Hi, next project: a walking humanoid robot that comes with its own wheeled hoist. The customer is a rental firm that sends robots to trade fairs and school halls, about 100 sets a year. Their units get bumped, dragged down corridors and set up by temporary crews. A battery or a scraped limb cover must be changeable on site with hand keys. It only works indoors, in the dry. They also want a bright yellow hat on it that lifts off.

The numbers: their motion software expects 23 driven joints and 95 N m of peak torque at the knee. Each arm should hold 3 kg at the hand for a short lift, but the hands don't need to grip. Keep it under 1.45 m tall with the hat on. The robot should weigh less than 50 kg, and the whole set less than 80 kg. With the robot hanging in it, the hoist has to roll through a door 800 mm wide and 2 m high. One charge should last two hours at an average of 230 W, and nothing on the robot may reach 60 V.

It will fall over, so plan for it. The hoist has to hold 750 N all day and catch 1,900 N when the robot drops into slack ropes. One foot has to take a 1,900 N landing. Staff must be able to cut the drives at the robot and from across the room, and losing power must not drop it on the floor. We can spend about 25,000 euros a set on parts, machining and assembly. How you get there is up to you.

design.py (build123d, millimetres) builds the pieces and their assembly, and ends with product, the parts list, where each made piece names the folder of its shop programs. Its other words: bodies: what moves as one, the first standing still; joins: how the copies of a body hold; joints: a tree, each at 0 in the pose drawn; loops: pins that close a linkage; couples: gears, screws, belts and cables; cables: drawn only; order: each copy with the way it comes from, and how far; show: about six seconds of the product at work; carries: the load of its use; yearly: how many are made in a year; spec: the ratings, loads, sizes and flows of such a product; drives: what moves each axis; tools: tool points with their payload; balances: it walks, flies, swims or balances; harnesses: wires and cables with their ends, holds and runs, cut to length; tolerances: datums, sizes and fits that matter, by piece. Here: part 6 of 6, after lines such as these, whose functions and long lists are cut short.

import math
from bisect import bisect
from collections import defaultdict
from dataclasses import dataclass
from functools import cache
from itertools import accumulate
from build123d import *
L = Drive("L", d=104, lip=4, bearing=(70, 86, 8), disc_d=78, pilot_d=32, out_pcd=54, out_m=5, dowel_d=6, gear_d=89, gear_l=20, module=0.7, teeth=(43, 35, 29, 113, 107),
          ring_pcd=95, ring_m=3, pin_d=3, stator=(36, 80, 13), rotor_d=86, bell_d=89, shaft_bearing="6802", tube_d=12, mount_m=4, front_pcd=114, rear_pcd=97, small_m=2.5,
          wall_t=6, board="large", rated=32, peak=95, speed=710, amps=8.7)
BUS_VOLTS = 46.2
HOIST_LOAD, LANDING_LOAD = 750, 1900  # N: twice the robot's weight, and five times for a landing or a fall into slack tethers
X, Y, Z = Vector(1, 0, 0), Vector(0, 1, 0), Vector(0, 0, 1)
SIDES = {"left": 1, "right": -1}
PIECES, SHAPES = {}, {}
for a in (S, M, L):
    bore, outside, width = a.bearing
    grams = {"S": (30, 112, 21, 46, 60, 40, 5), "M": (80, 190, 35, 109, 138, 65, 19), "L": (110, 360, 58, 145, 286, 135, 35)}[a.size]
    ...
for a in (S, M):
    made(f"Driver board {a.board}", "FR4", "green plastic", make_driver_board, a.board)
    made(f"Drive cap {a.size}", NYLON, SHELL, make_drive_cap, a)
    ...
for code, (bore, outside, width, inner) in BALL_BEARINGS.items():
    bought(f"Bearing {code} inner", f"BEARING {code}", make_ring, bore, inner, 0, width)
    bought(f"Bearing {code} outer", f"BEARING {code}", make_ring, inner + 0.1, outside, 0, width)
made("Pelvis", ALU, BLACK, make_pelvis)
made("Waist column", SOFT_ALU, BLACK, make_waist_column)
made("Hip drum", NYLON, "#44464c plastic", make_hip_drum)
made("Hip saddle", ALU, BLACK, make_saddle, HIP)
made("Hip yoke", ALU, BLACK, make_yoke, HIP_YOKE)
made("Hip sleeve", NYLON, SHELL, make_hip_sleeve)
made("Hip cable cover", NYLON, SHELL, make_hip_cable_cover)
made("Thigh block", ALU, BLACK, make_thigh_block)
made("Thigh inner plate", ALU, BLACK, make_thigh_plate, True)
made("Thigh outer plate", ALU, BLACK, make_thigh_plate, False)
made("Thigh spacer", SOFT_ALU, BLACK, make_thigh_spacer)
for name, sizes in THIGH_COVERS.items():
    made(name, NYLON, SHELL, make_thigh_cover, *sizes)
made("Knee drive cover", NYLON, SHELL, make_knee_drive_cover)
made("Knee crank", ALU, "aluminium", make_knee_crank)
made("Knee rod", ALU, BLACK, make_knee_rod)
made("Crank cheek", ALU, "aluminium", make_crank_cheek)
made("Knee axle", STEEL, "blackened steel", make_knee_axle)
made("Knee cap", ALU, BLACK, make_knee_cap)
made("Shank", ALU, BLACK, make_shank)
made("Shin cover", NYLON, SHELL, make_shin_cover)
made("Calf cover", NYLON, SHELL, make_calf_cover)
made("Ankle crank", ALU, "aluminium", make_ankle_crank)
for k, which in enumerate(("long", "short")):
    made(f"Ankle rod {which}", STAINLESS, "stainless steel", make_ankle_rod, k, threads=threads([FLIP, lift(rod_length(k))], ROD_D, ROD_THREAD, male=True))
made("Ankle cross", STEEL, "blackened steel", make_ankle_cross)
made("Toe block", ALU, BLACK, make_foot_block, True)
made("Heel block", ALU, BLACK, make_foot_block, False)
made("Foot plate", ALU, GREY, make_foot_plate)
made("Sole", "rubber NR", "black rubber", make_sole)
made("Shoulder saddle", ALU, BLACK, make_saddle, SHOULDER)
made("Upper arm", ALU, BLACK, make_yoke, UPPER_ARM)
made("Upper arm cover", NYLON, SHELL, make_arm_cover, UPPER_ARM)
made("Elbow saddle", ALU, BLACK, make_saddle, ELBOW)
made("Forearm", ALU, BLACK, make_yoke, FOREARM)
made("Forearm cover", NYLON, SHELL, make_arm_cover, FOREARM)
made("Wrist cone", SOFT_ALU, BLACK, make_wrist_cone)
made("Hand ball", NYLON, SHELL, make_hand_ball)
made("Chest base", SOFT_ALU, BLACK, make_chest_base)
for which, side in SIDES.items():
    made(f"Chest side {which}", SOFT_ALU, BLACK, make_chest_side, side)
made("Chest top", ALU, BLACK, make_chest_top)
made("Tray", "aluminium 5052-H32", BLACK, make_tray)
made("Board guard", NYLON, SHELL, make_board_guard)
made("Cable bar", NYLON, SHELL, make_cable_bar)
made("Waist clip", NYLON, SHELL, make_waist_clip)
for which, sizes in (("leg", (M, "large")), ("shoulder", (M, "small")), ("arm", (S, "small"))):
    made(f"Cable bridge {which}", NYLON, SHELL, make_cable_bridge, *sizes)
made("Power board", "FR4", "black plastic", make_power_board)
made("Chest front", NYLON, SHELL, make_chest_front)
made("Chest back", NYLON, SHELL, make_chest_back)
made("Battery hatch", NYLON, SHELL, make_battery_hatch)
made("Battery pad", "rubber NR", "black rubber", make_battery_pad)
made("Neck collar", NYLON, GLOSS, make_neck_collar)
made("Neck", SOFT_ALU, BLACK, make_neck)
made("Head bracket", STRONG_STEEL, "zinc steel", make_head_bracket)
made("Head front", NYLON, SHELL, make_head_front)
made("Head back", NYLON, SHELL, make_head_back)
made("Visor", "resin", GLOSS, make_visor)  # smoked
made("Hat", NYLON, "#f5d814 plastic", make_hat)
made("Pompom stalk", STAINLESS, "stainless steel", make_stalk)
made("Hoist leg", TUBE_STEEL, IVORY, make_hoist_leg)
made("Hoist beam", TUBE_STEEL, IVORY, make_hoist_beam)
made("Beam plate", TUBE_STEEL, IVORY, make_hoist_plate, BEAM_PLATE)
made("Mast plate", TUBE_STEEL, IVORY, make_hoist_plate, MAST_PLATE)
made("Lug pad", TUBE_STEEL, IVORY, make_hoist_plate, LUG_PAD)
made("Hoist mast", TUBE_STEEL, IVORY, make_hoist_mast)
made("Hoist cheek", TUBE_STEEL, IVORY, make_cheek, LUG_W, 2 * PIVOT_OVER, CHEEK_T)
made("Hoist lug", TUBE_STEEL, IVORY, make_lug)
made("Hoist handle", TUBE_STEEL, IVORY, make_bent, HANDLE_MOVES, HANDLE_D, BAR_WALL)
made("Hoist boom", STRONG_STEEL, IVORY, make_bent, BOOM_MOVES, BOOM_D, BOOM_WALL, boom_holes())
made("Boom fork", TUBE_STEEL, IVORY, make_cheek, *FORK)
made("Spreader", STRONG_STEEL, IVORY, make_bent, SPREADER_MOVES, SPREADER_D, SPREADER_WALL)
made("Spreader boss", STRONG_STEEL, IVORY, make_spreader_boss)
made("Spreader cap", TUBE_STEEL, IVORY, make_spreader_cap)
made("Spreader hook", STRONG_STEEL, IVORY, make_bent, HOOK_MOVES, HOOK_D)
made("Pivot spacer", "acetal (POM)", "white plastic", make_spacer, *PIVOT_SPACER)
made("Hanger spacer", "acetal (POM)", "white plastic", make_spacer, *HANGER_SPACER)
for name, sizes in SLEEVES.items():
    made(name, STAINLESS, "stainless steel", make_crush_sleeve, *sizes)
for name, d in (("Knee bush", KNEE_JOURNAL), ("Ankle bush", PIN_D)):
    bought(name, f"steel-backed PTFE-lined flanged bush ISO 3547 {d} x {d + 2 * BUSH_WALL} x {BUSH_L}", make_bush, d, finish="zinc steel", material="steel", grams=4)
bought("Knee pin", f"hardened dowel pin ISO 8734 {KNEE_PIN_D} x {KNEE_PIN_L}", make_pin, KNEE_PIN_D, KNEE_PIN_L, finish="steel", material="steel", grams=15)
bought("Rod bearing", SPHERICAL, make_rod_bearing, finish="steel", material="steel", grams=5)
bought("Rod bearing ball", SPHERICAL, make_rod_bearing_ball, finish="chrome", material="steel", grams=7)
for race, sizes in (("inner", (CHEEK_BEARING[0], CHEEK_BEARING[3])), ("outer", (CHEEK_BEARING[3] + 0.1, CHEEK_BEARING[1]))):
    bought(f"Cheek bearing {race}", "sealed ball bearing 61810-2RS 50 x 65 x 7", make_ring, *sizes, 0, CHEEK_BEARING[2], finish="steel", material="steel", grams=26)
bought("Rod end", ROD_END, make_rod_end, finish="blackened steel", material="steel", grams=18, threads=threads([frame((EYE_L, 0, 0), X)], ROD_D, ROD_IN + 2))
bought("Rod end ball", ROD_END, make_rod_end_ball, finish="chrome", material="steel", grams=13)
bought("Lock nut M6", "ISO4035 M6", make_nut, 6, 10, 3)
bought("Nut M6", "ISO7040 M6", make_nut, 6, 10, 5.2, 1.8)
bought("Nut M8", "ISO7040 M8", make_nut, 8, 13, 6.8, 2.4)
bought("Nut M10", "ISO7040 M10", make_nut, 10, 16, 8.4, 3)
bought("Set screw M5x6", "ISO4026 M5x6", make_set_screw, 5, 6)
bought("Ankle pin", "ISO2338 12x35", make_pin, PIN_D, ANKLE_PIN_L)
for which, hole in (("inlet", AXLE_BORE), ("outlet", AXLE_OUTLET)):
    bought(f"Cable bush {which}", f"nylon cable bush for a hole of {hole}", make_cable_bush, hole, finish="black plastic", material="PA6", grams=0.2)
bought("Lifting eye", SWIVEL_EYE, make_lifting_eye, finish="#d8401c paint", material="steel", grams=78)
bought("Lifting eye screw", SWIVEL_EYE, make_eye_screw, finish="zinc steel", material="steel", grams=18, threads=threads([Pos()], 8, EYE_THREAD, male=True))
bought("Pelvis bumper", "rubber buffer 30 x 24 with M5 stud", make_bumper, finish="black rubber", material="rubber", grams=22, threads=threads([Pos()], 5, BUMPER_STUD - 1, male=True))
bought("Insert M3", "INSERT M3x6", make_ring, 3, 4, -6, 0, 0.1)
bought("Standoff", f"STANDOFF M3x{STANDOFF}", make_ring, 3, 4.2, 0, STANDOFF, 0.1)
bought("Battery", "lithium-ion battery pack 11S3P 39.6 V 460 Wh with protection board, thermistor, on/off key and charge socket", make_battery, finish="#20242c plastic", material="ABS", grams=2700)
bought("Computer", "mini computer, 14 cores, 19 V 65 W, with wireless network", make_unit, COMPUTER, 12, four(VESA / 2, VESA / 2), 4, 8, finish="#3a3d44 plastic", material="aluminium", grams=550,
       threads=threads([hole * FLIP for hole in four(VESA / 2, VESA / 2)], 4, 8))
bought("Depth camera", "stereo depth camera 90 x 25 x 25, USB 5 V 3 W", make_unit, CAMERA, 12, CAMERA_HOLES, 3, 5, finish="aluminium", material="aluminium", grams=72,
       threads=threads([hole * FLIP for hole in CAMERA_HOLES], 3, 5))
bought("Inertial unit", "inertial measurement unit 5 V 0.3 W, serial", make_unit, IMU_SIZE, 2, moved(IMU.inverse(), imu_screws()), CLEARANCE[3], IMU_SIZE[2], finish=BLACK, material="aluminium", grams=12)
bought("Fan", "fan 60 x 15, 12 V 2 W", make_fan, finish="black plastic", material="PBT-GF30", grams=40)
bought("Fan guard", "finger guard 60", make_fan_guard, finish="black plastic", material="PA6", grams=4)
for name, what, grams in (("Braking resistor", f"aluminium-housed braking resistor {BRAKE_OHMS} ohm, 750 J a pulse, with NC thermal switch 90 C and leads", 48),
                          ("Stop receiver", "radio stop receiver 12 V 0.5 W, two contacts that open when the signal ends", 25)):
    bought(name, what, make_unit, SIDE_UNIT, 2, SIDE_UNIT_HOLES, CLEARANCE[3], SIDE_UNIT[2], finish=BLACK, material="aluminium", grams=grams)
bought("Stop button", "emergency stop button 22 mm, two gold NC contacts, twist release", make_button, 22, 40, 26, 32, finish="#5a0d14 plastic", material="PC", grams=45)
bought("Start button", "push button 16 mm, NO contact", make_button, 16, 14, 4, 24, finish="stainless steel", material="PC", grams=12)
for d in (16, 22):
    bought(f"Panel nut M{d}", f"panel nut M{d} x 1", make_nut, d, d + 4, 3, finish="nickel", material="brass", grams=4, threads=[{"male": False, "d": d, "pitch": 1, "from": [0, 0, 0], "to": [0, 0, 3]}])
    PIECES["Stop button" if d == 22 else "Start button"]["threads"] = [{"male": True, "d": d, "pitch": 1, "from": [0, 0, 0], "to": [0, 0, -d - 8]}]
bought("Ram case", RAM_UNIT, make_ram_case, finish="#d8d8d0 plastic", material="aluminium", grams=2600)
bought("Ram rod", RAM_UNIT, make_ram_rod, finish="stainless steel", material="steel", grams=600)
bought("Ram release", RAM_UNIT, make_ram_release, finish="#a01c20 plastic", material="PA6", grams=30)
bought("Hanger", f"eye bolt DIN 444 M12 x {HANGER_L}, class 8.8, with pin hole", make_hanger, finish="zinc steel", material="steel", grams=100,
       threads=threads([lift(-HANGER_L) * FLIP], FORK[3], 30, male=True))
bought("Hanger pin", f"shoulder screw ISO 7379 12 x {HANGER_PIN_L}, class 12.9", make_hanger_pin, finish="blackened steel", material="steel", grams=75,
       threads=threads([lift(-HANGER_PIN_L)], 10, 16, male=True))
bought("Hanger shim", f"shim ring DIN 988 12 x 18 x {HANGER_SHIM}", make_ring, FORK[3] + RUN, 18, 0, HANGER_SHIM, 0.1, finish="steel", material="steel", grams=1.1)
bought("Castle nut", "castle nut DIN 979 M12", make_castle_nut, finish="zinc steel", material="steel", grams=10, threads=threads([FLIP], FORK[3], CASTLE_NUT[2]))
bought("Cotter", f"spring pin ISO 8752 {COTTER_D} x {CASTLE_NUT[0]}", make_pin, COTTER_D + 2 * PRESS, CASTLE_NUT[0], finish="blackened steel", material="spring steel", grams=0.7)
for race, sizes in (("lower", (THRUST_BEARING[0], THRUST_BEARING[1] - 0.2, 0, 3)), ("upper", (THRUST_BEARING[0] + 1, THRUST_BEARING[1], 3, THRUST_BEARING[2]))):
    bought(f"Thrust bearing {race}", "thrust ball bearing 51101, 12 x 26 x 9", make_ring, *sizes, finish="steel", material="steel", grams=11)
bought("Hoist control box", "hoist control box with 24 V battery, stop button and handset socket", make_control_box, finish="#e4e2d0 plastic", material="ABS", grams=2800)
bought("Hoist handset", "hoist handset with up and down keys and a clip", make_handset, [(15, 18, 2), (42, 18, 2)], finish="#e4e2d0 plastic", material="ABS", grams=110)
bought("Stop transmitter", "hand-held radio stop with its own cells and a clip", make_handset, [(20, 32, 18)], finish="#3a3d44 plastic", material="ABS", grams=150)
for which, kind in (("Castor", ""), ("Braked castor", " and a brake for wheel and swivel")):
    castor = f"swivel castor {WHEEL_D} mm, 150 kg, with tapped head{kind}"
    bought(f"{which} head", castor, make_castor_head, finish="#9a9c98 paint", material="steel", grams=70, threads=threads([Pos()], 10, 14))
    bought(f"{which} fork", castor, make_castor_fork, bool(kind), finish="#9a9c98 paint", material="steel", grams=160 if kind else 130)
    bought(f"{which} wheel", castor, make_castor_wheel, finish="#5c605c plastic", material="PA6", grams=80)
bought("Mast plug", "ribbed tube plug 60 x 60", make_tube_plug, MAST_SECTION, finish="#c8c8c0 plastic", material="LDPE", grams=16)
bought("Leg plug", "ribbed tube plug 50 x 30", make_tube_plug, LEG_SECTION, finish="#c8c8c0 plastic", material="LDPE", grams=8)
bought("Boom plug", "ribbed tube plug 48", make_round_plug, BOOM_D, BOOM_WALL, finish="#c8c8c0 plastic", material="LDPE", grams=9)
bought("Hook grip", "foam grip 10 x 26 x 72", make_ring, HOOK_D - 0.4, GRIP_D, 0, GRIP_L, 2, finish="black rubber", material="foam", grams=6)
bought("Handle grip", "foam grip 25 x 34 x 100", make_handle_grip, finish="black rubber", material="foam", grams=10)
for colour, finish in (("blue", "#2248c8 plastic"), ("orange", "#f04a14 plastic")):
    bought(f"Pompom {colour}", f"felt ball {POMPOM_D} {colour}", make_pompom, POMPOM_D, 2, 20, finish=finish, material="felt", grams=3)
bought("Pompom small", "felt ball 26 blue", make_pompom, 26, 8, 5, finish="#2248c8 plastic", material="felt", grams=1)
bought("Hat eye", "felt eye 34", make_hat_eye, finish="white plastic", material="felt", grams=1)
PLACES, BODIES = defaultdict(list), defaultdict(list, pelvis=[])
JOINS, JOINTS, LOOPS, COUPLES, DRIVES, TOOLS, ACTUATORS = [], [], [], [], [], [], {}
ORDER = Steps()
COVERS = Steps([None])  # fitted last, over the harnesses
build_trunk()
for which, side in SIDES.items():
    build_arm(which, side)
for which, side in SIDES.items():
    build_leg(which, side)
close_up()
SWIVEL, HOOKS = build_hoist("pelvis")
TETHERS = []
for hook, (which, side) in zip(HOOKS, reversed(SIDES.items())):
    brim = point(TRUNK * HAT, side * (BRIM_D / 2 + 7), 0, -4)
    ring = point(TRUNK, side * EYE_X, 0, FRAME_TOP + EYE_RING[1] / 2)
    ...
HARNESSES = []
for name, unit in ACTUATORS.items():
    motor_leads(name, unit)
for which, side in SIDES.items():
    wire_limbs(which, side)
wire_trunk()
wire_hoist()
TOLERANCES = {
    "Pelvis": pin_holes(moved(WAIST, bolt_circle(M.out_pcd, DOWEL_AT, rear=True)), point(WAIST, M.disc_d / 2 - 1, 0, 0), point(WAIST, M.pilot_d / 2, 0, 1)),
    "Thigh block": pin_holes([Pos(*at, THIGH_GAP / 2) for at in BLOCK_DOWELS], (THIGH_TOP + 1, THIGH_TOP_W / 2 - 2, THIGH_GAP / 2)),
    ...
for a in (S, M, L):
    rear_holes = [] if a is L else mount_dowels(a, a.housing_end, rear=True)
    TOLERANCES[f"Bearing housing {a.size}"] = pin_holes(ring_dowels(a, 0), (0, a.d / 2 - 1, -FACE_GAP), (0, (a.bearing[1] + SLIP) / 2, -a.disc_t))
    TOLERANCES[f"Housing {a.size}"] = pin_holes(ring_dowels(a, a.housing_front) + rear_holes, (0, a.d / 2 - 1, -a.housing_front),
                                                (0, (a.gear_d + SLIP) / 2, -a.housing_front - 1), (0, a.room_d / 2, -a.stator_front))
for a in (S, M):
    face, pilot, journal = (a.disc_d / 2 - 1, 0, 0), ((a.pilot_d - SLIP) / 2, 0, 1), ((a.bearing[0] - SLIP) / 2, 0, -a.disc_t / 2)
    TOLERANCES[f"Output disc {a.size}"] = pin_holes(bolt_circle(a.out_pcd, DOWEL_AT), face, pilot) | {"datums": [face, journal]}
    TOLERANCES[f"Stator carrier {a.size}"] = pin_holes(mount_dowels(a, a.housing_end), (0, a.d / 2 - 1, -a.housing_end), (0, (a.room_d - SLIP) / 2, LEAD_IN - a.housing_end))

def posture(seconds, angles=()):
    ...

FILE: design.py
def stride(leg, arm):
    return {"waist yaw": 10 * SIDES[leg], f"{leg} hip pitch": -42, f"{leg} hip roll": 3, f"{leg} hip yaw": 10 * SIDES[leg], f"{leg} knee": 70, f"{leg} ankle pitch": -26,
            f"{leg} ankle roll": 6 * SIDES[leg], f"{leg} shoulder pitch": 22, f"{leg} shoulder roll": 8, f"{leg} elbow": 15, f"{arm} shoulder pitch": -32, f"{arm} shoulder roll": 8, f"{arm} elbow": 50}


def wave(swing):
    return {"waist yaw": 20, "right shoulder pitch": -85, "right shoulder roll": 20, "right shoulder yaw": swing, "right elbow": 75, "right wrist yaw": 2 * swing,
            "left shoulder pitch": -25, "left shoulder roll": 14, "left shoulder yaw": 25, "left elbow": 60, "left wrist yaw": 60}


# Supply rails, all from the battery (39.6 V, 46.2 V full) through the 30 A time-lag fuse of the power board
#   drives 46.2 V, through two switches in series. The stop button (J9) or the radio stop (J15) opens both, and they stay open until the start button (J10) is pressed.
#     Time-lag fuses, which pass twice their rating for many seconds: each leg 16 A (J2, J3), waist and each arm 10 A (J4, J5, J6);
#     the small drives of a limb 7 A, from the fused outlet (J4) of the knee's or shoulder's driver. The controller holds a leg to 33 A, and to its lasting current on average
#     Above 50 V the braking resistor (J14) takes what the drives give back, in pulses of 15 A through a 4 A time-lag fuse of its own.
#     If the chopper sticks on, the controller sees it and opens both switches; failing that the fuse opens, and so does the resistor's thermal switch in the first stop loop
#   the rest through a 4 A fuse:
#   19 V 3.5 A: computer (J7), which feeds the depth camera by USB and talks to the power board by USB (J8)
#   12 V 1 A: two fans (J12, J13) and the stop receiver;  5 V 0.1 A: inertial unit (J11);  3.3 V 0.3 A: controller, network nodes and stop latches
# Each motor's three phases and thermistor go to J3 of its own driver board, which also carries both encoder chips. The boards of a limb
# hang on one daisy chain (J1 in, J2 out) of supply and Ethernet pair, through the hollow shafts. There are no brakes: the hoist catches the robot.
product = {
    "name": "Humanoid robot with 23 axes, tethered to its hoist",
    "yearly": 100,
    "pieces": PIECES,
    "bodies": BODIES,
    "joins": JOINS,  # every screw in a tapped hole, and the lifting eyes' nuts, also get thread locker
    "joints": JOINTS,
    "loops": LOOPS,
    "couples": COUPLES,
    "drives": DRIVES,  # the robot's 23 and the hoist's ram; the ankles' torques are those with the sole level
    "tools": TOOLS,
    "balances": True,
    "carries": [{"on": ["Spreader hook-1", "Spreader hook-2"], "newtons": HOIST_LOAD}],
    "cables": TETHERS,
    "harnesses": HARNESSES,
    "tolerances": TOLERANCES,
    "order": ORDER,
    "show": [posture(0.8, stride("left", "right")), posture(0.6), posture(0.8, stride("right", "left")), posture(0.6),
             posture(1.1, wave(25)), posture(0.5, wave(-25)), posture(0.5, wave(25)), posture(1.1)],
    "spec": {"grams": 62000, "volts": BUS_VOLTS, "watts": 230, "run_hours": 2,  # robot 38 kg; the hoist's 24 kg are an estimate
             "loads": [{"joint": "left knee", "newton_metres": L.peak}, {"on": "Foot plate-1", "newtons": LANDING_LOAD, "way": Z},
                       {"on": "Spreader boss-1", "newtons": LANDING_LOAD, "way": -Z}]},
}
